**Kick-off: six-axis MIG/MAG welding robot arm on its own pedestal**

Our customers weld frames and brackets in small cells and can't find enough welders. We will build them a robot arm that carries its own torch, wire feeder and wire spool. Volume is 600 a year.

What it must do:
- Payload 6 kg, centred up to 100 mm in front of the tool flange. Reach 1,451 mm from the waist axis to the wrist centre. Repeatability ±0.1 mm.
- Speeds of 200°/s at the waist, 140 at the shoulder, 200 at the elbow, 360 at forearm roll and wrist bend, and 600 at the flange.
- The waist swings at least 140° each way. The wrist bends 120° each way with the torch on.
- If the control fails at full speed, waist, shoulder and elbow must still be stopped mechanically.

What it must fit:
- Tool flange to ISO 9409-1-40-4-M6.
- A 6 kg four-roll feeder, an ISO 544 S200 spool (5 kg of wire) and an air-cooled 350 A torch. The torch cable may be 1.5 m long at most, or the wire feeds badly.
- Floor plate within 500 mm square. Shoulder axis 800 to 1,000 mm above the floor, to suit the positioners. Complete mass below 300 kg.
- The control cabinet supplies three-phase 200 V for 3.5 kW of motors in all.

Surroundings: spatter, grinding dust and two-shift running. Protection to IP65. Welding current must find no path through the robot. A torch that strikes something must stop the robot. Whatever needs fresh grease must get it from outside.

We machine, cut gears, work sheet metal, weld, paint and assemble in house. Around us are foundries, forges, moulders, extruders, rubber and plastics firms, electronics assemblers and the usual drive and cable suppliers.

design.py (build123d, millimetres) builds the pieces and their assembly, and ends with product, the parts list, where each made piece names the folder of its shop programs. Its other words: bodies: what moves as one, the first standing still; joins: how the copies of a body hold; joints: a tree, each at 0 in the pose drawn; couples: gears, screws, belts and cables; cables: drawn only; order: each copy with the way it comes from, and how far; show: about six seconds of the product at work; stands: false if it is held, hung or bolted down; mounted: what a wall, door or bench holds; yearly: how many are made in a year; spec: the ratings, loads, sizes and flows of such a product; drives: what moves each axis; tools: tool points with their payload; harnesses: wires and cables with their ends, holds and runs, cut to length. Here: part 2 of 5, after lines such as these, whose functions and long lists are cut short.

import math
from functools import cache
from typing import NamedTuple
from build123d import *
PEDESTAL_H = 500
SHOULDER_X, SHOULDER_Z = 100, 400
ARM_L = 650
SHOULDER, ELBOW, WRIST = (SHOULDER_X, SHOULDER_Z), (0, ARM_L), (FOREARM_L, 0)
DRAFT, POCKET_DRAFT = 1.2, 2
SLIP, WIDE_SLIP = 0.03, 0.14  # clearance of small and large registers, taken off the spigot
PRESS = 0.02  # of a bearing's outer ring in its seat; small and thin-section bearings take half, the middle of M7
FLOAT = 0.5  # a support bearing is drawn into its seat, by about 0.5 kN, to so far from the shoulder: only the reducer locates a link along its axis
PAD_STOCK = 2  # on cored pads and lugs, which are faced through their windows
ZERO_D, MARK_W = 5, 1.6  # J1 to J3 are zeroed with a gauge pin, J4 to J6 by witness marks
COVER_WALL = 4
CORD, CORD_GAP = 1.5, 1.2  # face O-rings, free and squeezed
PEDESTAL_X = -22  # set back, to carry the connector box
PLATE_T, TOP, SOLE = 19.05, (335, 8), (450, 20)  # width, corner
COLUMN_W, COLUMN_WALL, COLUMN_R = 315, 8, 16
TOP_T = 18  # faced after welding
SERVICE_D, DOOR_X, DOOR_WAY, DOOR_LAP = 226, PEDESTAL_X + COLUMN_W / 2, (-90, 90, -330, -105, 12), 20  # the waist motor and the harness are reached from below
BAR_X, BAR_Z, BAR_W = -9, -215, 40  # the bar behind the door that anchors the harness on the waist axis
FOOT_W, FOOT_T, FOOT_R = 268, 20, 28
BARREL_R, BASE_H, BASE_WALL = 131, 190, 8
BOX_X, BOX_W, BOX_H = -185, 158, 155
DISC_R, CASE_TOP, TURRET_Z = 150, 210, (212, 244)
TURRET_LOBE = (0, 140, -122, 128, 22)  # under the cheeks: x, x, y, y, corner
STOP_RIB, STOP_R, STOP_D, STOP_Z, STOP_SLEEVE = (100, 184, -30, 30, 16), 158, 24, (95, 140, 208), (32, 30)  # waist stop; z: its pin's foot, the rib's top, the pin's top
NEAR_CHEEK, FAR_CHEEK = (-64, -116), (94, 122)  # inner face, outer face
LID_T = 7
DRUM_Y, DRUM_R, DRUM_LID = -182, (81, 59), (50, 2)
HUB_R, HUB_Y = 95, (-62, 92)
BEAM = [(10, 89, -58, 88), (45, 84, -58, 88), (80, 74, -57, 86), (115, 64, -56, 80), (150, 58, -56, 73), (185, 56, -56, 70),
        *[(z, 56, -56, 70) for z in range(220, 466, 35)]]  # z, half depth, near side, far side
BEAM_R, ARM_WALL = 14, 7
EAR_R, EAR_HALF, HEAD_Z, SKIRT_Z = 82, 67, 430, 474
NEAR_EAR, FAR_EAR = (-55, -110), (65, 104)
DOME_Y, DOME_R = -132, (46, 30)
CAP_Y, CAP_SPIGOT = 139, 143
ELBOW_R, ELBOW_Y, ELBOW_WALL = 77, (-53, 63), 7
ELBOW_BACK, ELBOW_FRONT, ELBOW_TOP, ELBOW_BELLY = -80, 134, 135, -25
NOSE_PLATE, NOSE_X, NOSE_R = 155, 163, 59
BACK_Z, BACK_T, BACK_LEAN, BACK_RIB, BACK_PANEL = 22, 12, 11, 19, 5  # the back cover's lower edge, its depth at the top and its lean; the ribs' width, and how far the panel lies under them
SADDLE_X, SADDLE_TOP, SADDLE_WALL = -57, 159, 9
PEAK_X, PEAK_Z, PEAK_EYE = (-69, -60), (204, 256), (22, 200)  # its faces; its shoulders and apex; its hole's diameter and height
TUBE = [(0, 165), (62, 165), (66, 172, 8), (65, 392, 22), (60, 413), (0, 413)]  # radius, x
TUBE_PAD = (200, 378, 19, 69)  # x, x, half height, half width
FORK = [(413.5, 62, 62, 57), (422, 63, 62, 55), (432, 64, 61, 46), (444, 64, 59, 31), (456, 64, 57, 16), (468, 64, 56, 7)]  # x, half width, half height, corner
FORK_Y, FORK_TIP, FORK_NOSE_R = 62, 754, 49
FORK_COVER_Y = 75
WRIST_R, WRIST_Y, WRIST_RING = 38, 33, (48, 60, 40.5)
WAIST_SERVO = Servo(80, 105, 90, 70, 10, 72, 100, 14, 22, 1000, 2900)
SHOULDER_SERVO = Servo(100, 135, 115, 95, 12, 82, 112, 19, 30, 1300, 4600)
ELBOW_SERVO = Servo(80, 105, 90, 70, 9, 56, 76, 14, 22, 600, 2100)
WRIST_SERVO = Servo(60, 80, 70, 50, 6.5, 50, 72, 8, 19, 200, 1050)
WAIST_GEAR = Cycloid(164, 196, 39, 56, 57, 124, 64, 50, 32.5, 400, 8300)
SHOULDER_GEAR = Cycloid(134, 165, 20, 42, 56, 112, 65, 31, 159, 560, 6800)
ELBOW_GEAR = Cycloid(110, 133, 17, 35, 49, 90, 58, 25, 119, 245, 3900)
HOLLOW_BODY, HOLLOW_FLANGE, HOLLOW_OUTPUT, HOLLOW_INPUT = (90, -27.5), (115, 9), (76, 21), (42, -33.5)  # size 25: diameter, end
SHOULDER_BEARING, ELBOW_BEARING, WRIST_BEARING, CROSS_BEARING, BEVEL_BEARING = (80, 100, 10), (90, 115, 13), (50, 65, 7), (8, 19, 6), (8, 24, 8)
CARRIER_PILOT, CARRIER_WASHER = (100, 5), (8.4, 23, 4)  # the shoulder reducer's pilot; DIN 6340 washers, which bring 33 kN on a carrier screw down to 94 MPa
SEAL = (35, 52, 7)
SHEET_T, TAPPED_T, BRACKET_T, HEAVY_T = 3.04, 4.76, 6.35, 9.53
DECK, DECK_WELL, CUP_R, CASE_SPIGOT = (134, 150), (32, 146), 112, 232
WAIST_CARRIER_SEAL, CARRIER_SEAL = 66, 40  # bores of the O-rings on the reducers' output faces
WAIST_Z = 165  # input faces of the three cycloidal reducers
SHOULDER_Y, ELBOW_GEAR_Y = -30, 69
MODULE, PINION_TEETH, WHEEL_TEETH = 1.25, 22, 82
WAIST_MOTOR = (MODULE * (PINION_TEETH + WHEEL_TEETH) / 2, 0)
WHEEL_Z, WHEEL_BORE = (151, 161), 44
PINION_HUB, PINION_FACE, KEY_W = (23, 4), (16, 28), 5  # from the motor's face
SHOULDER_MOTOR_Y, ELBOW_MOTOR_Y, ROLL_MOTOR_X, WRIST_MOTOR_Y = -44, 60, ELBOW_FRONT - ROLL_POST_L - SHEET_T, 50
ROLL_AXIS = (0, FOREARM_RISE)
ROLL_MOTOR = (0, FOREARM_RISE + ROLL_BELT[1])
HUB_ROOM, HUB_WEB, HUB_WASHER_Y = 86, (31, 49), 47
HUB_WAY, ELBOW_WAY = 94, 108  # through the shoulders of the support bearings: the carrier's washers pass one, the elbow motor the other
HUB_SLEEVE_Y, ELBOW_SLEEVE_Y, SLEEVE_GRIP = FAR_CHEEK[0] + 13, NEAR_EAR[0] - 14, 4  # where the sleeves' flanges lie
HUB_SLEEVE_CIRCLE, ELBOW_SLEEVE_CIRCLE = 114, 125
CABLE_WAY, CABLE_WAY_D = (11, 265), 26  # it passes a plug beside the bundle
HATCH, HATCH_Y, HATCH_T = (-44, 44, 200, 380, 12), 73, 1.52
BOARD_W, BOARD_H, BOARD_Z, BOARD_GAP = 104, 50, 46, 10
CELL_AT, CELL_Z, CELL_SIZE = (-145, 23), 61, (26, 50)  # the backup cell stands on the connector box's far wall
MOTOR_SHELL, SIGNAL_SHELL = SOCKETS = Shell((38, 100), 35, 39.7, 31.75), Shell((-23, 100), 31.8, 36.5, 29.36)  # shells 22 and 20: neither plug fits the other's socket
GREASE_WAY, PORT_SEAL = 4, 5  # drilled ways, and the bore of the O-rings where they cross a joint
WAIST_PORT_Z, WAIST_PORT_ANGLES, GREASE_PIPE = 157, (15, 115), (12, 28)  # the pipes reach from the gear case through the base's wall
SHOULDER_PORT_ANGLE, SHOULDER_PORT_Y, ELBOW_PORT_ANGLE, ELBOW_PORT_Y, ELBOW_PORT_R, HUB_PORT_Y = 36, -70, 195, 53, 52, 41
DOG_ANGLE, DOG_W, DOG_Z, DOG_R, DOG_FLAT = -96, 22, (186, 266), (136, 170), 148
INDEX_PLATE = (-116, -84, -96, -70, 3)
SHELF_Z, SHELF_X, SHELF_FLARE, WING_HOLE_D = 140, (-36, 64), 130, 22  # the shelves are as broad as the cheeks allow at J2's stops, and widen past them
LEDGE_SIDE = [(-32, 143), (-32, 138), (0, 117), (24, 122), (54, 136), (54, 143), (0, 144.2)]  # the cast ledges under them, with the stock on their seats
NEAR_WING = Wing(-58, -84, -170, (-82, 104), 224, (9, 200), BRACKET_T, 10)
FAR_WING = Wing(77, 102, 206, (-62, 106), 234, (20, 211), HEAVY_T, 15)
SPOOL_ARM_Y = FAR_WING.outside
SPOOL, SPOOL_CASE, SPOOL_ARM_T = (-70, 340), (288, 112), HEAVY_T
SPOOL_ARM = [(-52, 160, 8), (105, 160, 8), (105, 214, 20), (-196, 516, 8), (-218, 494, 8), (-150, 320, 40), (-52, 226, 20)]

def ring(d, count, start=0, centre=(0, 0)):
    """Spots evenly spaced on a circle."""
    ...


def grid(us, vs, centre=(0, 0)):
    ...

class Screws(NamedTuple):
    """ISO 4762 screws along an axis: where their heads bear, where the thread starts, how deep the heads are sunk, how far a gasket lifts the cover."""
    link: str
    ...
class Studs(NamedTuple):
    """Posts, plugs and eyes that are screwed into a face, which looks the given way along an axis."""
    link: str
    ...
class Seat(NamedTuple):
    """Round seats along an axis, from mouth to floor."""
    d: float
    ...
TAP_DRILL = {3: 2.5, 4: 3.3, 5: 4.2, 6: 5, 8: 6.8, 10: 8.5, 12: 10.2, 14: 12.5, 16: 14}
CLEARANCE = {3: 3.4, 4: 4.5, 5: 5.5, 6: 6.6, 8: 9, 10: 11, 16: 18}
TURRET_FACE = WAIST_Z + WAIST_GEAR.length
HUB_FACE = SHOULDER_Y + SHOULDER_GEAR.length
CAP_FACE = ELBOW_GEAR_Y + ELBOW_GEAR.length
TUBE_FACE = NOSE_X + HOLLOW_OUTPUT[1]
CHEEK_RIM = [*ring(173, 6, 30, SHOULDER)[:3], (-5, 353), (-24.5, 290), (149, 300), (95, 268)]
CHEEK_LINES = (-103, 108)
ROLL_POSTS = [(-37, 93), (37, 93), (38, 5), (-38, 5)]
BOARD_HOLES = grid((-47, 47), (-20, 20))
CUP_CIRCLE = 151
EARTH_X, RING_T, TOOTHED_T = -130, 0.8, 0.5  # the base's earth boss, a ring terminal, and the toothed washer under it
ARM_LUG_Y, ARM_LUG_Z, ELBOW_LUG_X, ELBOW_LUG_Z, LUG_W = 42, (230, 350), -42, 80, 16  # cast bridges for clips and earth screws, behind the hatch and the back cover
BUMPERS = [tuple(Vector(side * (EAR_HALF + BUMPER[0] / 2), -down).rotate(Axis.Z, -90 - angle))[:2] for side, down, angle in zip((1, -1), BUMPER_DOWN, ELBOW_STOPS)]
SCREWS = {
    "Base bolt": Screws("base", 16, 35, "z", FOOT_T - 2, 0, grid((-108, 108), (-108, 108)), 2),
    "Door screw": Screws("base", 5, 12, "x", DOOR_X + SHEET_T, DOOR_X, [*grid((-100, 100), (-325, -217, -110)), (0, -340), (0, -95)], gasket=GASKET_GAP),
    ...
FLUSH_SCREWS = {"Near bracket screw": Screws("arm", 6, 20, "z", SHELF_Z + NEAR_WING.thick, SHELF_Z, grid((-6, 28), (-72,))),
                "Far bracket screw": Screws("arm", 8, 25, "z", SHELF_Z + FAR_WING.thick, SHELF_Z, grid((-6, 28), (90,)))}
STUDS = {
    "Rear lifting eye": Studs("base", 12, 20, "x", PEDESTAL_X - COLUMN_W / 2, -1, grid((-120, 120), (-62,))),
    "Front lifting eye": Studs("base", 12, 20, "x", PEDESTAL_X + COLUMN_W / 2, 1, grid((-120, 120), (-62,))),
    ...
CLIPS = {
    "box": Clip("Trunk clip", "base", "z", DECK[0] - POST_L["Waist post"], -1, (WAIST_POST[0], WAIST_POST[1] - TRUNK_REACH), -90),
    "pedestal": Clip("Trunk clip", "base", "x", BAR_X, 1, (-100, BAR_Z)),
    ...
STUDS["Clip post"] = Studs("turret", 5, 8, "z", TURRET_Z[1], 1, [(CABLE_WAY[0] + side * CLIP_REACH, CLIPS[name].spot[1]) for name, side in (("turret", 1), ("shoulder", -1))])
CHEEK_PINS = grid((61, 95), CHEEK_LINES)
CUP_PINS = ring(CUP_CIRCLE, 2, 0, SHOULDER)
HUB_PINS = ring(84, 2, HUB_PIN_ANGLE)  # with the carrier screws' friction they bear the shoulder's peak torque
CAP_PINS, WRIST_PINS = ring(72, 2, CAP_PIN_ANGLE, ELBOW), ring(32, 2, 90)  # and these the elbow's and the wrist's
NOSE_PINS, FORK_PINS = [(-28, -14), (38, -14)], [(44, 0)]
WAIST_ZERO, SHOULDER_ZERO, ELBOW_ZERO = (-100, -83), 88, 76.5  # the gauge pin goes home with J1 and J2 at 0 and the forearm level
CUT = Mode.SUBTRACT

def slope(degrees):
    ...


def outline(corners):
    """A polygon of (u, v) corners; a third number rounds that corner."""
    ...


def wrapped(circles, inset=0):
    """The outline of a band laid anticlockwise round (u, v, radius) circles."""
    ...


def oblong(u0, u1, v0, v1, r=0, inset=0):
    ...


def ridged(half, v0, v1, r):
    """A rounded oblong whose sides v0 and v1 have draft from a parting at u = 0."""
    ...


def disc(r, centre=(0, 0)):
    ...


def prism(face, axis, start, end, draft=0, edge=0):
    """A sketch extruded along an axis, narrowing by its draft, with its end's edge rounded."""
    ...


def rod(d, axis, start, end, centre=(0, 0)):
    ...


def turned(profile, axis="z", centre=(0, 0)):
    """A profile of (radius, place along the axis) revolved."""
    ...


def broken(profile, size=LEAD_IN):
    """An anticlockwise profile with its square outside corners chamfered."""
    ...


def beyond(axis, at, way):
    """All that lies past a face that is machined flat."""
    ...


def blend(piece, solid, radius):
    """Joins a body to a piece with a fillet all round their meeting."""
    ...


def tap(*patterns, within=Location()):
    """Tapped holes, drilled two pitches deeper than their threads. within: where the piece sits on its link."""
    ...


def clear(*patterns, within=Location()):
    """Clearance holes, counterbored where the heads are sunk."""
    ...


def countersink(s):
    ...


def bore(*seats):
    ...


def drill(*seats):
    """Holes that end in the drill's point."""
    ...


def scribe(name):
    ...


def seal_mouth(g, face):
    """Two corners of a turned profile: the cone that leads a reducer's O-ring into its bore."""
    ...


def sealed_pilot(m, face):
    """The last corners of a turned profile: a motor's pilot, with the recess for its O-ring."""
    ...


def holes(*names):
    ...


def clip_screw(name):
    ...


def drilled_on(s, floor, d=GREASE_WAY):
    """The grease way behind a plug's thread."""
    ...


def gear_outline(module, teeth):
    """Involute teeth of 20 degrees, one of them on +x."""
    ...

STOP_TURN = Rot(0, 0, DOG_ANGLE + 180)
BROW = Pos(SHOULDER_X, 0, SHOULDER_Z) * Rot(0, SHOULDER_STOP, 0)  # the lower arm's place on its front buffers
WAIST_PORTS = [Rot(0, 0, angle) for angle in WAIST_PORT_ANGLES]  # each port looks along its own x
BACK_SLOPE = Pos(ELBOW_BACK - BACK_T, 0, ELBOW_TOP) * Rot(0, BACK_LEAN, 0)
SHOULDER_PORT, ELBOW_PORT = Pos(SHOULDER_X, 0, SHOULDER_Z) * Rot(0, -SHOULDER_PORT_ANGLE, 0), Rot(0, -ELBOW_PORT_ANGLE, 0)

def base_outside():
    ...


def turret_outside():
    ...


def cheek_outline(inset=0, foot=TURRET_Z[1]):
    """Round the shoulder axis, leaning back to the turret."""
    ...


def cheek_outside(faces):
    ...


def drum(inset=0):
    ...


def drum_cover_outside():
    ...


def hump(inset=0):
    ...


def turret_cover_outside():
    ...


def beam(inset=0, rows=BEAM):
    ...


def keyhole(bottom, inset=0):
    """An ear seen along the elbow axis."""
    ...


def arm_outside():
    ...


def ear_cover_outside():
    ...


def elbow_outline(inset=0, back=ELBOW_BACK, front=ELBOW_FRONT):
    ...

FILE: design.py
def elbow_body():
    halves = [prism(elbow_outline(0, ELBOW_BACK - 20, ELBOW_FRONT + 20), "y", sum(ELBOW_Y) / 2, y, DRAFT, 6) for y in ELBOW_Y]
    return halves[0].fuse(halves[1])


def elbow_outside():
    with BuildPart() as elbow:
        add(elbow_body())
        add([beyond("x", ELBOW_BACK, -1), beyond("x", ELBOW_FRONT, 1), beyond("z", ELBOW_TOP, 1)], mode=CUT)
    return elbow.part


@cache
def nose_outside():
    with BuildPart() as nose:
        add(prism(oblong(*ELBOW_Y, ELBOW_BELLY, ELBOW_TOP, 7), "x", ELBOW_FRONT, NOSE_PLATE, POCKET_DRAFT, 4))
        add(prism(disc(NOSE_R, ROLL_AXIS), "x", ELBOW_FRONT, NOSE_X, POCKET_DRAFT))
    return nose.part


def leaning_back(side, start, inset, edge):
    """A sketch carried back from a face to the elbow's leaning back, where its edge is rounded."""
    lean = BACK_SLOPE * Pos(inset, 0, 0)
    with BuildPart() as wedge:
        add(prism(side, "x", start, ELBOW_BACK - 50, 3))
        add(lean * beyond("x", 0, -1), mode=CUT)
        fillet(wedge.faces().sort_by(Axis.X.located(lean))[0].edges(), edge)
    return wedge.part


@cache
def back_cover_outside():
    with BuildPart() as lid:
        add(leaning_back(oblong(*ELBOW_Y, BACK_Z, ELBOW_TOP, 12), ELBOW_BACK, 0, 4))
        add(BACK_SLOPE * prism(oblong(*ELBOW_Y, BACK_Z - ELBOW_TOP, 60, 12, BACK_RIB), "x", -1, BACK_PANEL, 20, 3), mode=CUT)
    return lid.part


@cache
def saddle_outside():
    """A frame that carries the sides of housing and nose on upward, and rises behind to a peak with two ribs."""
    (near, far), middle, seat = ELBOW_Y, sum(ELBOW_Y) / 2, SADDLE_TOP + PAD_STOCK
    side = [(ELBOW_BACK - 20, ELBOW_TOP), (NOSE_PLATE, ELBOW_TOP), (NOSE_PLATE, seat), (PEAK_X[1], seat, 3), (PEAK_X[1] - 100 * slope(DRAFT), seat + 100), (ELBOW_BACK - 20, seat + 100)]
    gable = [(near, ELBOW_TOP), (far, ELBOW_TOP), (far, PEAK_Z[0], 24), (middle, PEAK_Z[1], 36), (near, PEAK_Z[0], 24)]
    with BuildPart() as saddle:
        add(prism(oblong(ELBOW_BACK - BACK_T, NOSE_PLATE, near, far, 5), "z", ELBOW_TOP, PEAK_Z[1], DRAFT))
        add(prism(outline(side), "y", near, far), mode=Mode.INTERSECT)
        add(prism(outline(gable), "x", ELBOW_BACK - 20, NOSE_PLATE), mode=Mode.INTERSECT)
        add(BACK_SLOPE * beyond("x", 0, -1), mode=CUT)
    return saddle.part


def saddle_openings():
    """The window in its frame, and the bay between its ribs."""
    near, far = ELBOW_Y
    with BuildSketch() as window:
        add(oblong(SADDLE_X + 2, NOSE_PLATE - SADDLE_WALL, near + SADDLE_WALL, far - SADDLE_WALL, 4))
        add([wrapped([(x, y, 9), (x, 2 * y, 9)]) for x, y in SCREWS["Tray screw"].spots], mode=CUT)  # bosses
    bay = oblong(ELBOW_BACK - 40, PEAK_X[0], near + BACK_RIB, far - BACK_RIB, 4)
    return [prism(face, "z", ELBOW_TOP - 5, top, -draft) for face, top, draft in ((window.face(), SADDLE_TOP + 5, POCKET_DRAFT), (bay, PEAK_Z[1], DRAFT))]


@cache
def tube_outside():
    x0, x1, half, y = TUBE_PAD
    with BuildPart() as tube:
        add(turned(TUBE, "x").rotate(Axis.X, 90))
        for way in (-1, 1):
            blend(tube, prism(oblong(x0 - 3, x1 + 3, -half - 3, half + 3, 14), "y", way * 55, way * y, 12, 2), 2)
    return tube.part


@cache
def fork_body():
    section = lambda x, wide, high, r: Plane((x, 0, 0), (0, 0, 1), (1, 0, 0)) * ridged(high, -wide, wide, r).outer_wire()
    centre = FORK_TIP - FORK_NOSE_R
    with BuildPart() as fork:
        add(Solid.make_loft([section(*row) for row in FORK]))
        add(Solid.make_loft([section(*FORK[-1]), section(centre, FORK[-1][1], FORK_NOSE_R, FORK[-1][3])], ruled=True))
        add(rod(2 * FORK_NOSE_R, "y", -FORK_Y, FORK_Y, (centre, 0)) - beyond("x", centre, -1))
    return fork.part


def fork_cover_outline(inset=0):
    return wrapped([(468, 32, 20), (468, -32, 20), (FORK_TIP - FORK_NOSE_R, 0, FORK_NOSE_R - 1.5)], inset)


@cache
def fork_cover_outside():
    return prism(fork_cover_outline(), "y", FORK_Y, FORK_COVER_Y, 10, 6)


@cache
def wrist_outside():
    x0, x1, r = WRIST_RING
    with BuildPart() as wrist:
        add(turned([(0, -WRIST_Y), (WRIST_R, -WRIST_Y, 2), (WRIST_R, WRIST_Y, 2), (0, WRIST_Y)], "y").rotate(Axis.Y, 180))
        add(turned([(0, 0), (30, 0), (30, x0 - 1, 3), (r, x0, 2), (r, x1), (0, x1)], "x"))
    return wrist.part


# ================================================================ pedestal
ANCHORS, ANCHOR_D = grid((-190, 190), (-190, 190), (PEDESTAL_X, 0)), 22


def pedestal_square(width, r):
    return oblong(PEDESTAL_X - width / 2, PEDESTAL_X + width / 2, -width / 2, width / 2, r)


def make_pedestal_sole():
    with BuildPart() as sole:  # with four anchor holes
        add(prism(pedestal_square(*SOLE), "z", -PEDESTAL_H, PLATE_T - PEDESTAL_H))
        with Locations((0, 0, -PEDESTAL_H)), Locations(*ANCHORS):
            Hole(ANCHOR_D / 2)
    return sole.part


def make_pedestal_column():
    with BuildPart() as column:  # its eyes lift the bare pedestal; the robot is unbolted, and hangs in a round sling through the gap under its elbow
        add(prism(pedestal_square(COLUMN_W, COLUMN_R), "z", PLATE_T - PEDESTAL_H, -TOP_T))
        add(prism(pedestal_square(COLUMN_W - 2 * COLUMN_WALL, COLUMN_R - COLUMN_WALL), "z", -PEDESTAL_H, 0), mode=CUT)
        add(prism(oblong(*DOOR_WAY), "x", DOOR_X - COLUMN_WALL, DOOR_X), mode=CUT)
        tap(*holes("Rear lifting eye", "Front lifting eye", "Door screw"))
    return column.part


FOOT_HOLES = grid((-78, 78), (-123, 123))
PEDESTAL_PINS = Seat(8, "z", 0, -TOP_T - 3, FOOT_HOLES, 0)


def make_pedestal_top():
    with BuildPart() as top:
        add(prism(pedestal_square(*TOP), "z", -TOP_T, 0))
        add(rod(SERVICE_D, "z", -TOP_T, 0), mode=CUT)
        bore(PEDESTAL_PINS)
        tap(*holes("Base bolt"))
    return top.part


BAR_THREADS = [clip_screw("pedestal"), clip_screw("waist"), SCREWS["Pedestal earth screw"]]


def make_harness_bar():
    half = COLUMN_W / 2 - COLUMN_WALL
    with BuildPart() as bar:  # its two clips and its earth screw are undone through the door before the robot is lifted off
        add(prism(oblong(-half, half, BAR_Z - BAR_W / 2, BAR_Z + BAR_W / 2), "x", BAR_X - BRACKET_T, BAR_X))
        tap(*BAR_THREADS)
    return bar.part


def make_pedestal_door():
    with BuildPart() as door:
        add(prism(oblong(*DOOR_WAY, -DOOR_LAP), "x", DOOR_X, DOOR_X + SHEET_T))
        clear(*holes("Door screw"))
    return door.part


# ================================================================ base and waist
BASE_WINDOW = (-60, 60, 18, 138, 8)
BASE_REGISTER = Seat(CASE_SPIGOT, "z", BASE_H, BASE_H - 27)
BASE_PINS = Seat(8, "z", FOOT_T, -1, FOOT_HOLES, 0)  # they hold the base on the mill; then two take the pedestal's dowels, and two are plugged
STOP_SOCKET = Seat(STOP_D, "z", STOP_Z[1], STOP_Z[0], ring(2 * STOP_R, 1, DOG_ANGLE + 180), 0)
CELL_WALL, CELL_WAY = Pos(0, BOX_W / 2, 0) * Rot(DRAFT, 0, 0), Seat(12, "y", 0, -BASE_WALL - 1, [(CELL_AT[0], 80)], 0)
PORT_FACES = Seat(22, "y", -BOX_W / 2, STUDS["Air port plug"].joint, STUDS["Air port plug"].spots, 0)
PIPE_THREAD = Studs("base", 8, 10, "x", CUP_R, 1, [(0, WAIST_PORT_Z)])
PIPE_WAY = Seat(16, "x", BARREL_R, CUP_R + 1, PIPE_THREAD.spots, 0)
EARTH_BOSS, EARTH_FACE = (-80, -43, 82, 160, 4), (-59, -30, 70, 134, 6)


@cache
def base_room():
    inner, neck = BARREL_R - BASE_WALL, CASE_SPIGOT / 2 - 3
    with BuildPart() as room:
        add(turned([(0, -10), (SERVICE_D / 2, -10), (SERVICE_D / 2, 9), (inner, 9, 5), (inner - 3, BASE_H - 30, 5), (neck, BASE_H - 22, 3), (neck, BASE_H + 10), (0, BASE_H + 10)]))
        add(prism(oblong(BOX_X + 15, 0, BASE_WALL - BOX_W / 2, BOX_W / 2 - BASE_WALL, 8), "z", 10, BOX_H - BASE_WALL, DRAFT, 4))
        add(prism(oblong(*BASE_WINDOW), "x", BOX_X - 12, BOX_X + 25))
        add(prism(oblong(*EARTH_BOSS), "x", EARTH_X - PAD_STOCK, EARTH_X + 9), mode=CUT)
    return room.part


def make_base():
    with BuildPart() as base:
        add(base_outside())
        add(base_room(), mode=CUT)
        bore(BASE_REGISTER, BASE_PINS, STOP_SOCKET, PORT_FACES)
        clear(*holes("Base bolt"))
        add(prism(oblong(*EARTH_FACE), "x", EARTH_X - PAD_STOCK, EARTH_X), mode=CUT)
        tap(*holes("Gear case screw", "Connector plate screw", "Base earth screw", "Air port plug"))
        with Locations(*WAIST_PORTS):
            bore(PIPE_WAY)
        with Locations(CELL_WALL):
            bore(CELL_WAY)
            tap(*holes("Cell case screw"))
    return base.part


STOP_PIN = broken([(0, STOP_Z[0]), ((STOP_D + 2 * PRESS) / 2, STOP_Z[0]), ((STOP_D + 2 * PRESS) / 2, STOP_Z[2]), (0, STOP_Z[2])], 1.5)


def make_stop_pin():
    with BuildPart() as pin:  # its sleeve takes slow overruns; at full speed and reach the pin bends by 27 degrees under 17 kN, takes up 360 J, and is renewed
        add(turned(STOP_PIN))
    return pin.part


GEAR_CASE = broken([(SEAL[1] / 2, DECK[0]), (CUP_R, DECK[0]), (CUP_R, BASE_H - 8), ((CASE_SPIGOT - WIDE_SLIP) / 2, BASE_H - 8), ((CASE_SPIGOT - WIDE_SLIP) / 2, BASE_H),
                    (DISC_R - 3, BASE_H), (DISC_R, BASE_H + 3), (DISC_R, CASE_TOP), (WAIST_GEAR.flange / 2 + 1, CASE_TOP), (WAIST_GEAR.flange / 2 + 1, WAIST_Z + WAIST_GEAR.seat),
                    *seal_mouth(WAIST_GEAR, WAIST_Z), (WAIST_GEAR.body / 2, DECK[1]), (DECK_WELL[0], DECK[1]), DECK_WELL, (21, DECK_WELL[1]),
                    (21, DECK[0] + 7.5), (SEAL[1] / 2, DECK[0] + 7.5)], 1)
WAIST_MOTOR_SEATS = [Seat(WAIST_SERVO.pilot + 4, "z", DECK[0], DECK[0] + CORD_GAP, [WAIST_MOTOR], 0), Seat(WAIST_SERVO.pilot, "z", DECK[0] + CORD_GAP, DECK[0] + 3.5, [WAIST_MOTOR], 0.3),
                     Seat(32, "z", DECK[0] + 3.5, DECK[1] + 1, [WAIST_MOTOR], 0)]
STOP_FLAT = STOP_R - STOP_SLEEVE[0] / 2 - 1
CASE_ZERO = Seat(ZERO_D, "z", CASE_TOP, CASE_TOP - 10, [WAIST_ZERO])
WAIST_GREASE_WAY = drilled_on(PIPE_THREAD, WAIST_GEAR.body / 2 - 3, TAP_DRILL[PIPE_THREAD.d])


def make_gear_case():
    with BuildPart() as case:
        add(turned(GEAR_CASE))
        bore(*WAIST_MOTOR_SEATS, CASE_ZERO)
        clear(*holes("Gear case screw"))
        tap(*holes("Waist case screw", "Waist motor screw", "Waist post"))
        with Locations(*WAIST_PORTS):
            bore(WAIST_GREASE_WAY)
            tap(PIPE_THREAD)
        add(STOP_TURN * beyond("x", STOP_FLAT, 1), mode=CUT)
    return case.part


PINION_BLANK = broken([(WAIST_SERVO.shaft_d / 2, PINION_HUB[1]), (PINION_HUB[0] / 2, PINION_HUB[1]), (PINION_HUB[0] / 2, PINION_FACE[0]),
                       (MODULE * (PINION_TEETH / 2 + 1), PINION_FACE[0]), (MODULE * (PINION_TEETH / 2 + 1), PINION_FACE[1]),
                       (10, PINION_FACE[1]), (10, WAIST_SERVO.shaft_l + 0.5), (WAIST_SERVO.shaft_d / 2, WAIST_SERVO.shaft_l + 0.5)], 0.3)
WHEEL_BLANK = broken([(WHEEL_BORE / 2, WHEEL_Z[0]), (MODULE * (WHEEL_TEETH / 2 + 1), WHEEL_Z[0]), (MODULE * (WHEEL_TEETH / 2 + 1), WHEEL_Z[1]), (WHEEL_BORE / 2, WHEEL_Z[1])], 0.3)
KEYWAY_TO = WAIST_SERVO.shaft_d / 2 + 2.3  # DIN 6885, 5 x 5 key


def make_waist_pinion():
    with BuildPart() as pinion:
        add(turned(PINION_BLANK))
        add(prism((disc(30) - gear_outline(MODULE, PINION_TEETH)).face(), "z", 0, 30), mode=CUT)
        add(prism(oblong(0, KEYWAY_TO, -KEY_W / 2, KEY_W / 2), "z", 0, 30), mode=CUT)
    return pinion.part


def make_waist_wheel():
    with BuildPart() as wheel:
        add(prism(gear_outline(MODULE, WHEEL_TEETH).rotate(Axis.Z, 180 / WHEEL_TEETH), "z", *WHEEL_Z))
        bore(Seat(WHEEL_BORE, "z", *WHEEL_Z, lead_in=0.3), Seat(WHEEL_BORE, "z", *WHEEL_Z[::-1], lead_in=0.3))
        clear(*holes("Waist wheel screw"))
    return wheel.part


CABLE_TUBE_SEAT = 38
CABLE_TUBE = [(16, DECK[0] - 4), (SEAL[0] / 2 - 0.8, DECK[0] - 4), (SEAL[0] / 2, DECK[0] - 2), (SEAL[0] / 2, TURRET_FACE), (CABLE_TUBE_SEAT / 2 + 0.025, TURRET_FACE + 3),
              (CABLE_TUBE_SEAT / 2 + 0.025, TURRET_Z[1]), (22, TURRET_Z[1]), (22, TURRET_Z[1] + 2), (17.5, TURRET_Z[1] + 2), (14.5, TURRET_Z[1] - 4), (14.5, DECK[0] - 1)]


def make_cable_tube():
    with BuildPart() as tube:  # keeps the harness from the gears, and carries the seal's track
        add(turned(CABLE_TUBE))
    return tube.part


CONNECTOR_PLATE = (-76, 76, 3, BOX_H - 2, 4)


def connector_plate_blank():
    return (oblong(*CONNECTOR_PLATE) - [disc(s.d / 2 + 0.25, s.spot) for s in SOCKETS]).face()


def make_connector_plate():
    with BuildPart() as plate:
        add(prism(connector_plate_blank(), "x", BOX_X - SHEET_T, BOX_X))
        clear(*holes("Connector plate screw", "Socket screw"))
        tap(*holes("Spare port plug", "Board post"))
    return plate.part


def make_encoder_board():
    with BuildPart() as board:  # junction of the six encoders, their screens and their backup cell
        with BuildSketch():
            Rectangle(BOARD_W, BOARD_H)
            with Locations(*BOARD_HOLES):
                Circle(1.6, mode=CUT)
        extrude(amount=1.6)
    return board.part


# ================================================================ turret and shoulder
TURRET_SEATS = [Seat(WAIST_GEAR.flange + 4, "z", TURRET_Z[0], TURRET_FACE - 4), Seat(WAIST_GEAR.carrier, "z", TURRET_FACE - 4, TURRET_FACE),
                Seat(WAIST_CARRIER_SEAL + 2 * CORD, "z", TURRET_FACE, TURRET_FACE + CORD_GAP, lead_in=0.3), Seat(CABLE_TUBE_SEAT, "z", TURRET_FACE + CORD_GAP, TURRET_Z[1] + 0.5)]
TURRET_PINS = Seat(8, "z", TURRET_Z[1], TURRET_Z[1] - 13, CHEEK_PINS)
TURRET_ZERO = Seat(ZERO_D, "z", TURRET_Z[1], TURRET_Z[0] - 2, [WAIST_ZERO], 0)
TURRET_PLUG_FACE = Seat(16, "y", TURRET_LOBE[2] - 3, STUDS["Turret plug"].joint, STUDS["Turret plug"].spots, 0)
WAIST_VENT = STUDS["Waist vent plug"]._replace(length=TURRET_Z[1] - TURRET_FACE)


def make_turret():
    with BuildPart() as turret:
        add(turret_outside())
        bore(*TURRET_SEATS, TURRET_PINS, TURRET_ZERO, TURRET_PLUG_FACE)
        clear(*holes("Waist carrier screw", "Cheek screw"))
        tap(*holes("Turret cover screw", "Index plate screw", "Clip post", "Rear buffer", "Turret plug"), WAIST_VENT)
        with Locations(BROW):  # a flat for the front buffers
            add(beyond("x", STUDS["Front buffer"].joint, -1), mode=CUT)
            tap(*holes("Front buffer"))
        with Locations(Rot(0, 0, DOG_ANGLE)):
            add([beyond("x", DOG_FLAT, 1), prism(oblong(-DOG_W / 2, DOG_W / 2, *DOG_Z), "x", *DOG_R)], mode=CUT)
            tap(*holes("Stop dog screw"))
    return turret.part


DOG_SIDE = [(DOG_R[0], DOG_Z[1], 2), (DOG_R[0], TURRET_Z[0]), (DISC_R + 3, TURRET_Z[0], 4), (DISC_R + 3, DOG_Z[0]), (DOG_R[1], DOG_Z[0], 3), (DOG_R[1], TURRET_Z[1], 6), (DISC_R, DOG_Z[1], 4)]


def make_stop_dog():
    with BuildPart() as dog:  # keyed in the turret's slot, which takes the blow; it meets the stop pin at 170 degrees each way
        add(prism(outline(DOG_SIDE), "y", (SLIP - DOG_W) / 2, (DOG_W - SLIP) / 2))
        clear(*holes("Stop dog screw"))
    return dog.part


def make_index_plate():
    with BuildPart() as plate:  # keeps dirt from the waist's zeroing hole
        add(prism(oblong(*INDEX_PLATE), "z", TURRET_Z[1], TURRET_Z[1] + HATCH_T))
        clear(*holes("Index plate screw"))
    return plate.part


def cheek_foot(line):
    """The screws and dowels under one cheek."""
    screws = SCREWS["Cheek screw"]
    return screws._replace(spots=[s for s in screws.spots if s[1] == line]), Seat(8, "z", TURRET_Z[1], TURRET_Z[1] + 13, [s for s in CHEEK_PINS if s[1] == line])


TOOLING_HOLES = [(20, 335), (130, 312), (75, 292)]


def tooling_holes(faces):
    """They hold a cheek on the mill, and are plugged afterwards"""
    return Seat(6, "y", faces[0], faces[0] + math.copysign(14, faces[0]), TOOLING_HOLES, 0)


def cheek_pocket():
    """Inside the rim, with a bay between the foot's bosses for the cable way."""
    with BuildSketch() as pocket:
        add(cheek_outline(12, TURRET_Z[1] + 7))
        add([oblong(-100, CABLE_WAY[0] - 16, 200, 277), oblong(CABLE_WAY[0] + 17, 200, 200, 277)], mode=CUT)
        fillet([v for v in pocket.vertices() if v.Y < 280], 5)
    return pocket.face()

NEAR_CHEEK_SEATS = [Seat(162, "y", NEAR_CHEEK[0] - 13, NEAR_CHEEK[0] - 10, [SHOULDER], 0), Seat(139, "y", NEAR_CHEEK[0] - 10, NEAR_CHEEK[0] + 0.5, [SHOULDER]),
                    Seat(CABLE_WAY_D, "y", NEAR_CHEEK[0], NEAR_CHEEK[0] - 14, [CABLE_WAY], 1), Seat(6, "y", NEAR_CHEEK[0], NEAR_CHEEK[0] - 11, CUP_PINS)]
FAR_CHEEK_SEATS = [Seat(HUB_SLEEVE_CIRCLE + 14, "y", FAR_CHEEK[0] + 17, HUB_SLEEVE_Y, [SHOULDER]), Seat(SHOULDER_BEARING[1] + 1, "y", HUB_SLEEVE_Y, FAR_CHEEK[0] - 0.5, [SHOULDER]),
                   Seat(CABLE_WAY_D, "y", FAR_CHEEK[0], FAR_CHEEK[0] + 11, [CABLE_WAY], 1)]
CHEEK_ZERO = Seat(ZERO_D, "y", FAR_CHEEK[1], FAR_CHEEK[0] - 2, [(SHOULDER_X + SHOULDER_ZERO, SHOULDER_Z)], 0)
CUP_PORT = [(CUP_CIRCLE / 2, 0)]
CHEEK_PORT_RECESS = Seat(PORT_SEAL + 2 * CORD, "y", NEAR_CHEEK[0], NEAR_CHEEK[0] - CORD_GAP, CUP_PORT, 0)
CHEEK_GREASE_WAYS = [drilled_on(STUDS["Shoulder inlet plug"], CUP_CIRCLE / 2 - 3), Seat(GREASE_WAY, "y", NEAR_CHEEK[0], SHOULDER_PORT_Y - 0.5, CUP_PORT, 0)]


def near_cheek_room():
    with BuildPart() as room:
        add(prism(cheek_pocket(), "y", NEAR_CHEEK[1] - 4, NEAR_CHEEK[0] - 12, DRAFT))
        add(prism(disc(67, SHOULDER), "y", NEAR_CHEEK[0] - 13, NEAR_CHEEK[0] + 4, POCKET_DRAFT))
    return room.part


def far_cheek_room():
    with BuildPart() as room:
        add(prism(cheek_pocket(), "y", FAR_CHEEK[1] + 4, FAR_CHEEK[0] + 9, POCKET_DRAFT, 3))
        add(prism(disc(72, SHOULDER), "y", FAR_CHEEK[0], FAR_CHEEK[0] + 17, POCKET_DRAFT, 2), mode=CUT)
        add(prism(disc(12, clip_screw("cheek").spots[0]), "y", FAR_CHEEK[0], FAR_CHEEK[1] + 5, POCKET_DRAFT), mode=CUT)
        add(prism(disc(48, SHOULDER), "y", FAR_CHEEK[0] + 18, FAR_CHEEK[0] - 4, POCKET_DRAFT))
    return room.part


def make_near_cheek():
    screws, pins = cheek_foot(CHEEK_LINES[0])
    with BuildPart() as cheek:
        add(cheek_outside(NEAR_CHEEK))
        add(near_cheek_room(), mode=CUT)
        bore(*NEAR_CHEEK_SEATS, pins, tooling_holes(NEAR_CHEEK))
        clear(*holes("Cup screw"))
        tap(screws, *holes("Drum cover screw"))
        with Locations(SHOULDER_PORT):
            bore(CHEEK_PORT_RECESS, *CHEEK_GREASE_WAYS)
            tap(*holes("Shoulder inlet plug"))
    return cheek.part


def make_far_cheek():
    screws, pins = cheek_foot(CHEEK_LINES[1])
    with BuildPart() as cheek:  # bolted on like the near one
        add(cheek_outside(FAR_CHEEK))
        add(far_cheek_room(), mode=CUT)
        bore(*FAR_CHEEK_SEATS, CHEEK_ZERO, pins, tooling_holes(FAR_CHEEK))
        tap(screws, *holes("Cable cover screw", "Shoulder sleeve screw"), clip_screw("cheek"))
    return cheek.part


MOTOR_CUP = broken([(69.5, NEAR_CHEEK[0]), (SHOULDER_GEAR.flange / 2, NEAR_CHEEK[0]), (SHOULDER_GEAR.flange / 2, SHOULDER_Y + SHOULDER_GEAR.seat),
                    *seal_mouth(SHOULDER_GEAR, SHOULDER_Y), (SHOULDER_GEAR.body / 2, SHOULDER_Y - 1), (SHOULDER_SERVO.pilot / 2, SHOULDER_Y - 1),
                    *sealed_pilot(SHOULDER_SERVO, SHOULDER_MOTOR_Y), (69.5, SHOULDER_MOTOR_Y)], 0.3)
CUP_PIN_SEATS = Seat(6, "y", NEAR_CHEEK[0], NEAR_CHEEK[0] + 11, CUP_PINS)
CUP_GREASE_WAY = Seat(GREASE_WAY, "y", NEAR_CHEEK[0], SHOULDER_Y - 9, CUP_PORT, 0)
CUP_SLANT, CUP_SLANT_WAY = SHOULDER_PORT * Pos(64, SHOULDER_Y - 1, 0) * Rot(0, 0, 45), Seat(3.5, "y", 2, -17, lead_in=0)  # from the cup's floor to the way in its wall


def make_motor_cup():
    with BuildPart() as cup:  # reaches into the arm's hub with the reducer and the motor
        add(turned(MOTOR_CUP, "y", SHOULDER))
        bore(CUP_PIN_SEATS)
        tap(*holes("Cup screw", "Shoulder case screw", "Shoulder motor screw"))
        with Locations(SHOULDER_PORT):
            bore(CUP_GREASE_WAY)
        with Locations(CUP_SLANT):
            bore(CUP_SLANT_WAY)
    return cup.part


class Sleeve(NamedTuple):
    """A hollow trunnion with its bearing pressed on. The bearing enters the link's bored seat and so centres the flange on the reducer's axis; then the screws are tightened."""
    bearing: tuple
    circle: float
    flange: float
    reach: float
    screws: Screws

    @property
    def top(self):
        return self.reach + SLEEVE_GRIP + self.screws.sunk

    @property
    def profile(self):
        r, tip = self.bearing[0] / 2, -self.bearing[2]
        return broken([(r - 5, tip + 2), (r - 3, tip), (r, tip), (r, 0), (r + 2.5, 0), (r + 2.5, self.reach), (self.flange / 2, self.reach), (self.flange / 2, self.top),
                       (r - 2, self.top), (r - 5, self.top - 3)])

    @property
    def holes(self):
        return self.screws._replace(axis="z", head=self.reach + SLEEVE_GRIP, joint=self.reach, spots=ring(self.circle, 8, 22.5))

    @property
    def jacks(self):
        """Threads for the screws that draw it out with its bearing."""
        return Studs(self.screws.link, self.screws.d, 10, "z", self.top, 1, ring(self.circle, 2, 90))


# Their flanges hold 12 and 7 kN by friction.
HUB_SLEEVE = Sleeve(SHOULDER_BEARING, HUB_SLEEVE_CIRCLE, 126, HUB_SLEEVE_Y - HUB_Y[1], SCREWS["Shoulder sleeve screw"])
ELBOW_SLEEVE = Sleeve(ELBOW_BEARING, ELBOW_SLEEVE_CIRCLE, 135, ELBOW_Y[0] - ELBOW_SLEEVE_Y, SCREWS["Elbow sleeve screw"])


def flanged_sleeve(s):
    with BuildPart() as sleeve:
        add(turned(s.profile))
        clear(s.holes)
        tap(s.jacks)
    return sleeve.part


def make_support_sleeve():
    return flanged_sleeve(HUB_SLEEVE)


def make_elbow_sleeve():
    return flanged_sleeve(ELBOW_SLEEVE)


def drum_cover_room():
    y = NEAR_CHEEK[1]
    with BuildPart() as room:
        add(prism(cheek_outline(17, CHEEK_RIM[-1][1] + 8), "y", y + 4, y - LID_T - 6 + COVER_WALL, 12, 2))
        add(drum(COVER_WALL))
        add(prism(disc(DRUM_LID[0] - COVER_WALL, SHOULDER), "y", DRUM_Y + COVER_WALL, DRUM_Y + COVER_WALL - DRUM_LID[1], 10, 1))
    return room.part


def cover(outside, room, screws):
    with BuildPart() as shell:
        add(outside)
        add(room, mode=CUT)
        clear(*holes(screws))
    return shell.part


def make_drum_cover():
    return cover(drum_cover_outside(), drum_cover_room(), "Drum cover screw")


CABLE_BULGE = [(16, 272, 24), (*SHOULDER, 66)]


def cable_cover_outside():
    y = FAR_CHEEK[1]
    with BuildPart() as lid:  # with a bulge for the harness
        add(prism(cheek_outline(1.5, TURRET_Z[1] + 1), "y", y, y + LID_T - 1, POCKET_DRAFT, 2))
        blend(lid, prism(wrapped(CABLE_BULGE), "y", y + 1, y + 25, 10, 9), 2)
    return lid.part


def cable_cover_room():
    return prism(wrapped(CABLE_BULGE, COVER_WALL - 1), "y", FAR_CHEEK[1] - 4, FAR_CHEEK[1] + 25 - COVER_WALL, 10, 5)


def make_cable_cover():
    return cover(cable_cover_outside(), cable_cover_room(), "Cable cover screw")


HOOD_NOTCH = (CABLE_WAY[0] - 12, CABLE_WAY[0] + 12, TURRET_Z[1] - 1, 275)


def make_turret_cover():
    with BuildPart() as hood:
        add(cover(turret_cover_outside(), hump(COVER_WALL), "Turret cover screw"))
        add(prism(oblong(*HOOD_NOTCH), "y", -100, 100), mode=CUT)
    return hood.part


# ================================================================ lower arm
LEDGE_SEAT = oblong(SHELF_X[0] - 10, SHELF_X[1] + 4, SHELF_Z, SHELF_Z + 16)
HATCH_WINDOW = (-28, 28, HATCH[2] + 14, HATCH[3] - 14, 10)
ARM_LUG_FACES = [oblong(-26, 26, z - 11, z + 11, 7) for z in ARM_LUG_Z]
FIXTURE_D, HUB_FIXTURE, EAR_FIXTURE = 9, grid((-38, 38), (108,)), grid((-55, 55), (545,))  # reamed through solid bosses, for the fixture's pins and bolts
FIXTURE_BOSS, FIXTURE_SINK = 21, (15, 7)  # the bolts' heads lie under the faces that are cut
ARM_NEAR_SEATS = [Seat(CARRIER_PILOT[0], "y", HUB_WEB[0], HUB_FACE), Seat(ELBOW_SLEEVE.flange + 1, "y", NEAR_EAR[1], ELBOW_SLEEVE_Y, [ELBOW], 0),
                  Seat(ELBOW_BEARING[1] + 1, "y", ELBOW_SLEEVE_Y, NEAR_EAR[0] + 1, [ELBOW]), Seat(28, "y", CLIPS["ear"].face - 3, CLIPS["ear"].face, clip_screw("ear").spots, 0)]
HUB_SEAL_SEAT = Seat(CARRIER_SEAL + 2 * CORD, "y", HUB_FACE, HUB_FACE + CORD_GAP, lead_in=0)
HUB_PIN_SEATS = Seat(10, "y", HUB_FACE, HUB_WEB[1] + 1, HUB_PINS, 0)
ARM_FAR_SEATS = [Seat(SHOULDER_BEARING[1] - PRESS / 2, "y", HUB_Y[1], HUB_Y[1] - SHOULDER_BEARING[2] - FLOAT), Seat(CAP_SPIGOT, "y", FAR_EAR[1], FAR_EAR[1] - 4, [ELBOW]),
                 Seat(HUB_WAY, "y", HUB_Y[1], HUB_Y[1] - 14, lead_in=0), Seat(HUB_WAY - 4, "y", HUB_WEB[1], HUB_WASHER_Y, lead_in=0)]
LEDGE_THREADS = [Studs("arm", s.d, 21, "z", SHELF_Z, 1, s.spots) for s in FLUSH_SCREWS.values()]  # tapped right through
ARM_PLUG_FACES = Seat(20, "x", STUDS["Arm plug"].joint - PAD_STOCK, STUDS["Arm plug"].joint, STUDS["Arm plug"].spots, 0)
HUB_SUMP = Seat(30, "y", HUB_FACE, HUB_PORT_Y + 1, lead_in=0)
HUB_GREASE_WAYS = [drilled_on(STUDS["Shoulder grease plug"], 55, TAP_DRILL[8]), Seat(5, "x", 55, 12, [(HUB_PORT_Y, 0)], 0)]
ARM_ZEROS = [Seat(ZERO_D, "y", HUB_Y[1], HUB_Y[1] - 8, [(SHOULDER_ZERO, 0)], 0), Seat(ZERO_D, "y", FAR_EAR[1], FAR_EAR[0] - 2, [(0, ARM_L + ELBOW_ZERO)], 0)]


def ledge(w):
    """A corbel under a shelf. Its underside clears the cheek at both of J2's stops."""
    faces = sorted((w.root - 9 * w.way, w.ledge))
    return prism(outline(LEDGE_SIDE), "y", *faces) & prism(ridged(60, *faces, 8), "z", 100, 150)


def arm_with_pads():
    with BuildPart() as arm:
        add(arm_outside())
        add([ledge(NEAR_WING), ledge(FAR_WING)])
        add(prism(oblong(*HATCH, inset=-2), "y", HATCH_Y - 6, HATCH_Y, 12))
        add([prism(disc(9, spot), "x", -56, ARM_PLUG_FACES.mouth, 8) for spot in STUDS["Arm plug"].spots])
    return arm.part


def hub_room():
    return turned([(0, HUB_Y[0] - 12), (HUB_ROOM + 1, HUB_Y[0] - 12), (HUB_ROOM - 1, HUB_WEB[0], 8), (0, HUB_WEB[0])], "y")


def far_ear_room():
    return rod(139, "y", FAR_EAR[0] - 10, FAR_EAR[1] + 12, ELBOW)


@cache
def beam_room():
    """From the hub's far side up the beam, under the crotch and into both ears."""
    with BuildSketch() as ear:
        add(keyhole(SKIRT_Z + 12, 9))
        add([disc(8, spot) for spot in SCREWS["Ear cover screw"].spots], mode=CUT)
    with BuildPart() as room:
        add(beam(ARM_WALL, BEAM[:-1] + [(446, *BEAM[-1][1:])]))
        add(prism(outline([(44, 448), (53, 432), (53, 448)]), "y", -100, 100), mode=CUT)  # wall under the crotch
        add([rod(2 * HUB_R - 2, "y", -100, HUB_WEB[1]), rod(2 * HUB_R - 2, "y", HUB_Y[1] - 13, 100)], mode=CUT)
        add(rod(2 * HUB_ROOM, "y", HUB_WEB[1], HUB_Y[1] - 13))
        add(rod(HUB_WAY - 6, "y", HUB_WEB[1] + 5, HUB_Y[1] + 12))
        add(prism(oblong(*HATCH_WINDOW), "y", 55, HATCH_Y + 12))
        add([prism(oblong(ARM_LUG_Y - 9, ARM_LUG_Y + PAD_STOCK, z - LUG_W / 2, z + LUG_W / 2, 2), "x", -60, 60) for z in ARM_LUG_Z], mode=CUT)
        add(prism(outline([(-44, 424), (58, 424), (96, 476, 10), (96, 500), (73, 500), (73, 471, 12), (-64, 471, 12), (-64, 500), (-102, 500), (-102, 478, 10)]), "x", -12, 36))
        add(prism(oblong(-58, 58, 482, 566, 10), "y", FAR_EAR[0] + 8, FAR_EAR[1] - 8))
        add(prism(ear.face(), "y", NEAR_EAR[0] - 9, NEAR_EAR[1] - 12))
        add(rod(148, "y", NEAR_EAR[0], NEAR_EAR[0] - 17, ELBOW), mode=CUT)
        add(prism(disc(11, clip_screw("ear").spots[0]), "y", NEAR_EAR[0], CLIPS["ear"].face - PAD_STOCK, POCKET_DRAFT), mode=CUT)
        add([rod(FIXTURE_BOSS, "y", -130, 130, spot) for spot in HUB_FIXTURE + EAR_FIXTURE], mode=CUT)
        add(rod(ELBOW_BEARING[1] - 5, "y", NEAR_EAR[0] + 10, NEAR_EAR[0] - 20, ELBOW))
    return room.part


@cache
def make_lower_arm():
    with BuildPart() as arm:
        add(arm_with_pads())
        add([hub_room(), beam_room(), far_ear_room()], mode=CUT)
        bore(*ARM_NEAR_SEATS, HUB_SEAL_SEAT, HUB_PIN_SEATS, *ARM_FAR_SEATS, *ARM_ZEROS)
        bore(HUB_SUMP, HUB_GREASE_WAYS[1], Seat(FIXTURE_D, "y", FAR_EAR[1], NEAR_EAR[1], HUB_FIXTURE + EAR_FIXTURE, 0))
        add([prism(face, "y", ARM_LUG_Y, ARM_LUG_Y + PAD_STOCK + 1) for face in ARM_LUG_FACES], mode=CUT)
        drill(HUB_GREASE_WAYS[0], *[Seat(FIXTURE_SINK[0], "y", face, face - way * FIXTURE_SINK[1], EAR_FIXTURE) for face, way in ((NEAR_EAR[1], -1), (FAR_EAR[1], 1))])
        add([prism(LEDGE_SEAT, "y", w.root, w.ledge + w.way) for w in (NEAR_WING, FAR_WING)], mode=CUT)
        bore(ARM_PLUG_FACES)
        clear(*holes("Shoulder carrier screw"))
        tap(*LEDGE_THREADS, *holes("Ear cover screw", "Elbow sleeve screw"), *map(clip_screw, ("arm", "beam", "ear")))
        tap(*holes("Shoulder grease plug", "Hatch screw", "Elbow cap screw", "Arm plug", "Arm earth screw"))
    return arm.part


def ear_cover_room():
    y = NEAR_EAR[1]
    return turned([(0, DOME_Y + COVER_WALL), (DOME_R[1] - 2, DOME_Y + COVER_WALL, 8), (DOME_R[0] + 4, y + 4), (0, y + 4)], "y", ELBOW)


def make_ear_cover():
    return cover(ear_cover_outside(), ear_cover_room(), "Ear cover screw")


def make_hatch():
    with BuildPart() as hatch:  # over the harness clip
        add(prism(oblong(*HATCH), "y", HATCH_Y, HATCH_Y + HATCH_T))
        clear(*holes("Hatch screw"))
    return hatch.part


ELBOW_CAP = broken([(0, CAP_FACE + CORD_GAP), (CARRIER_SEAL / 2 + CORD, CAP_FACE + CORD_GAP), (CARRIER_SEAL / 2 + CORD, CAP_FACE),
                    (ELBOW_GEAR.carrier / 2, CAP_FACE), (ELBOW_GEAR.carrier / 2, CAP_FACE - 6), (57, CAP_FACE - 6), (68, FAR_EAR[1] + 5), (68, FAR_EAR[1] - 3),
                    ((CAP_SPIGOT - WIDE_SLIP) / 2, FAR_EAR[1] - 3), ((CAP_SPIGOT - WIDE_SLIP) / 2, FAR_EAR[1]), (EAR_R, FAR_EAR[1]), (EAR_R, FAR_EAR[1] + 6), (71.5, FAR_EAR[1] + 6),
                    (71.5, FAR_EAR[1] + 13), (50, CAP_Y), (0, CAP_Y)])
CAP_PIN_SEATS = Seat(10, "y", CAP_Y, CAP_FACE - 1, CAP_PINS, 0)
CAP_ZERO = SCREWS["Elbow cap screw"]._replace(spots=ARM_ZEROS[1].spots)


def make_elbow_cap():
    with BuildPart() as cap:  # ties the elbow reducer's carrier to the far ear
        add(turned(ELBOW_CAP, "y", ELBOW))
        bore(CAP_PIN_SEATS)
        clear(*holes("Elbow cap screw", "Elbow carrier screw"), CAP_ZERO)
        tap(*holes("Elbow grease plug"))
    return cap.part


def wing_bracket(w, screws):
    """A broad shelf that runs from the arm's side over the cheek, and an upright wing for accessories."""
    inside = w.outside - w.way * w.thick
    section = [(w.root, SHELF_Z), (w.outside, SHELF_Z, w.bend + w.thick), (w.outside, w.top), (inside, w.top), (inside, SHELF_Z + w.thick, w.bend), (w.root, SHELF_Z + w.thick)]
    with BuildPart() as bracket:
        add(prism(outline(section), "x", *w.x))
        add(prism(outline(w.plan(w.outside + w.way)), "z", SHELF_Z, w.top), mode=Mode.INTERSECT)
        add(rod(WING_HOLE_D, "y", inside, w.outside, w.hole), mode=CUT)
        countersink(*holes(screws))
    return bracket.part


def make_near_bracket():
    return wing_bracket(NEAR_WING, "Near bracket screw")


def make_far_bracket():
    with BuildPart() as bracket:
        add(wing_bracket(FAR_WING, "Far bracket screw"))
        clear(*holes("Spool arm screw"))
        tap(*holes("Shelf screw"))
    return bracket.part


def make_spool_arm():
    with BuildPart() as arm:
        add(prism(outline(SPOOL_ARM), "y", SPOOL_ARM_Y, SPOOL_ARM_Y + SPOOL_ARM_T))
        clear(*holes("Spool hub screw", "Conduit post screw"))
        tap(*holes("Spool arm screw", "Hose clamp screw"))
    return arm.part


# ================================================================ elbow
BACK_WINDOW = (-33, 43, 42, 122, 8)
ELBOW_NEAR_SEAT = Seat(ELBOW_BEARING[1] - PRESS / 2, "y", ELBOW_Y[0], ELBOW_Y[0] + ELBOW_BEARING[2] + FLOAT)
MOTOR_WAY = Seat(ELBOW_WAY, "y", ELBOW_NEAR_SEAT.floor, ELBOW_NEAR_SEAT.floor + 2.5, lead_in=0)  # with the sleeve drawn, the elbow motor comes out here by its four screws
ELBOW_FAR_SEAT = Seat(ELBOW_GEAR.flange, "y", ELBOW_Y[1], ELBOW_MOTOR_Y)
ELBOW_PIN_SEATS = Seat(6, "x", ELBOW_FRONT, ELBOW_FRONT - 9, NOSE_PINS)
HOUSING_ZERO = Seat(ZERO_D, "y", ELBOW_Y[1], ELBOW_Y[1] - 7, [(0, ELBOW_ZERO)], 0)
ELBOW_LUG_FACE = oblong(BACK_WINDOW[0] + 1, BACK_WINDOW[1] - 1, ELBOW_LUG_Z - 14, ELBOW_LUG_Z + 14, 6)
RING_PORT, RING_PIN = [(ELBOW_PORT_R, 0)], Seat(4, "y", ELBOW_MOTOR_Y, ELBOW_MOTOR_Y - 6, [(ELBOW_PORT_R, 0)], 0.3)  # the dowel keeps the ports in line
ELBOW_GREASE_WAYS = [drilled_on(STUDS["Elbow inlet plug"], ELBOW_PORT_R - 3), Seat(GREASE_WAY, "y", ELBOW_MOTOR_Y, ELBOW_PORT_Y - 0.5, RING_PORT, 0)]


@cache
def elbow_room():
    near, far = ELBOW_Y[0] + ELBOW_WALL, ELBOW_Y[1] - ELBOW_WALL
    with BuildPart() as room:
        add(prism(elbow_outline(ELBOW_WALL + 1, ELBOW_BACK + 13, ELBOW_FRONT + 12), "y", near, far))
        add([rod(140, "y", near, MOTOR_WAY.floor), rod(140, "y", far - 9, far)], mode=CUT)  # bosses of the bearing and the reducer
        add(prism(oblong(ELBOW_LUG_X - PAD_STOCK, ELBOW_LUG_X + 9, ELBOW_LUG_Z - LUG_W / 2, ELBOW_LUG_Z + LUG_W / 2, 2), "y", near, far), mode=CUT)
        add([prism(oblong(y0, y1, 114, 150, 6), "x", ELBOW_BACK, 150) for y0, y1 in ((-60, -33), (43, 70))], mode=CUT)  # ledges for the tray's and the nose's screws
        add([prism(oblong(y0, y1, -40, -5, 6), "x", ELBOW_FRONT - 20, 150) for y0, y1 in ((-60, -20), (30, 70))], mode=CUT)
        add([*[rod(26, "y", 43, far, spot) for spot in BUMPERS], rod(20, "y", far - 7, far, (0, ELBOW_ZERO - 2))], mode=CUT)  # bosses of the bumpers and the zeroing hole
        add(prism(oblong(*BACK_WINDOW), "x", ELBOW_BACK - 12, ELBOW_BACK + 20))
        add(rod(ELBOW_WAY - 6, "y", ELBOW_Y[0] - 12, 0))
        add(prism(oblong(-43, 43, -43, 43, 9), "y", 0, ELBOW_Y[1] + 12))
    return room.part


def make_elbow_housing():
    with BuildPart() as elbow:
        add(elbow_outside())
        add(elbow_room(), mode=CUT)
        bore(ELBOW_NEAR_SEAT, MOTOR_WAY, ELBOW_FAR_SEAT, ELBOW_PIN_SEATS, RING_PIN, HOUSING_ZERO)
        add(prism(ELBOW_LUG_FACE, "x", ELBOW_LUG_X - PAD_STOCK - 1, ELBOW_LUG_X), mode=CUT)
        tap(*holes("Elbow case screw", "Nose screw", "Back cover screw", "Tray screw", "Bumper screw", "Elbow earth screw"), clip_screw("elbow"), clip_screw("roll"))
        with Locations(ELBOW_PORT):
            bore(*ELBOW_GREASE_WAYS)
            tap(*holes("Elbow inlet plug"))
    return elbow.part


MOTOR_RING = broken([((ELBOW_GEAR.flange - SLIP) / 2, ELBOW_MOTOR_Y), ((ELBOW_GEAR.flange - SLIP) / 2, ELBOW_GEAR_Y + ELBOW_GEAR.seat),
                     *seal_mouth(ELBOW_GEAR, ELBOW_GEAR_Y), (ELBOW_GEAR.body / 2, ELBOW_GEAR_Y - 1), (ELBOW_SERVO.pilot / 2, ELBOW_GEAR_Y - 1),
                     *sealed_pilot(ELBOW_SERVO, ELBOW_MOTOR_Y)], 0.3)
MOTOR_RING_HOLES = SCREWS["Elbow case screw"]._replace(head=ELBOW_GEAR_Y + ELBOW_GEAR.seat)
RING_PIN_SEAT = RING_PIN._replace(floor=ELBOW_MOTOR_Y + 4.5)
RING_GREASE_WAYS = [Seat(PORT_SEAL + 2 * CORD, "y", ELBOW_MOTOR_Y, ELBOW_MOTOR_Y + CORD_GAP, RING_PORT, 0), Seat(GREASE_WAY, "y", ELBOW_MOTOR_Y, ELBOW_GEAR_Y, RING_PORT, 0)]


def make_motor_ring():
    with BuildPart() as adapter:  # centres the elbow motor on its reducer
        add(turned(MOTOR_RING, "y"))
        clear(MOTOR_RING_HOLES)
        bore(RING_PIN_SEAT)
        tap(*holes("Elbow motor screw"))
        with Locations(ELBOW_PORT):
            bore(*RING_GREASE_WAYS)
    return adapter.part


NOSE_SEAT = Seat(HOLLOW_BODY[0], "x", NOSE_X, ELBOW_FRONT - 0.5, [ROLL_AXIS])
NOSE_PIN_SEATS = ELBOW_PIN_SEATS._replace(floor=ELBOW_FRONT + 8)


def make_elbow_nose():
    with BuildPart() as nose:
        add(nose_outside())
        bore(NOSE_SEAT, NOSE_PIN_SEATS)
        scribe("nose")
        clear(*holes("Nose screw"))
        tap(*holes("Roll unit screw", "Roll standoff"))
    return nose.part


def back_cover_room():
    return leaning_back(oblong(-36, 46, 29, 128, 10), ELBOW_BACK + 4, BACK_PANEL + COVER_WALL, 3)


def make_back_cover():
    return cover(back_cover_outside(), back_cover_room(), "Back cover screw")


BELT_SLACK = 2  # slots let each motor slide so far to tension its belt


def roll_plate_blank():
    with BuildSketch() as blank:
        add(outline([(-43, -1, 5), (43, -1, 5), (43, 100, 4), (31, 112, 4), (31, 125, 4), (-31, 125, 4), (-31, 112, 4), (-43, 100, 4)]))
        add([disc(9.7, ROLL_AXIS), *[disc(CLEARANCE[5] / 2, spot) for spot in ROLL_POSTS]], mode=CUT)
        with Locations(ROLL_MOTOR):
            SlotCenterToCenter(BELT_SLACK, WRIST_SERVO.pilot + 0.4, 90, mode=CUT)
        with Locations(*SCREWS["Roll motor screw"].spots):
            SlotCenterToCenter(BELT_SLACK, CLEARANCE[4], 90, mode=CUT)
    return blank.face()


def make_roll_plate():
    with BuildPart() as plate:
        add(prism(roll_plate_blank(), "x", ROLL_MOTOR_X, ROLL_MOTOR_X + SHEET_T))
        tap(*holes("Liner screw"))
    return plate.part


MOTOR_SCREW_X = WRIST_SERVO.bolt_circle / math.sqrt(8)
NUT_BAR_THREADS = Studs("elbow", 4, 5, "z", 0, -1, grid((0,), (-MOTOR_SCREW_X, MOTOR_SCREW_X)))


def make_nut_bar():
    with BuildPart() as bar:  # slides with the roll motor, so that its belt is tensioned through the back cover
        add(prism(oblong(-4.5, 6, -29.5, 29.5, 2), "z", 0, TAPPED_T))
        add(rod(WRIST_SERVO.pilot + 2, "z", 0, TAPPED_T, (-MOTOR_SCREW_X, 0)), mode=CUT)  # room for the motor's pilot
        tap(NUT_BAR_THREADS)
    return bar.part


LINER = [(10, ROLL_MOTOR_X - 3), (20, ROLL_MOTOR_X - 3), (20, ROLL_MOTOR_X), (9.5, ROLL_MOTOR_X), (9.5, TUBE_FACE + 4), (8, TUBE_FACE + 4), (8, ROLL_MOTOR_X - 1)]


def make_cable_liner():
    with BuildPart() as liner:  # stands still in the roll reducer's spinning bore
        add(turned(LINER, "x", ROLL_AXIS))
        clear(*holes("Liner screw"))
    return liner.part


SADDLE_SEAT = oblong(SADDLE_X, NOSE_PLATE + 12, ELBOW_Y[0] - 12, ELBOW_Y[1] + 12)
SADDLE_EYE = Seat(PEAK_EYE[0], "x", PEAK_X[0], SADDLE_X, [(sum(ELBOW_Y) / 2, PEAK_EYE[1])], 0)


def make_elbow_saddle():
    with BuildPart() as saddle:  # comes off with the feeder, so that the bare elbow passes between the ears
        add(saddle_outside())
        add([*saddle_openings(), prism(SADDLE_SEAT, "z", SADDLE_TOP, PEAK_Z[0])], mode=CUT)
        bore(SADDLE_EYE)
        clear(*holes("Tray screw"))
    return saddle.part
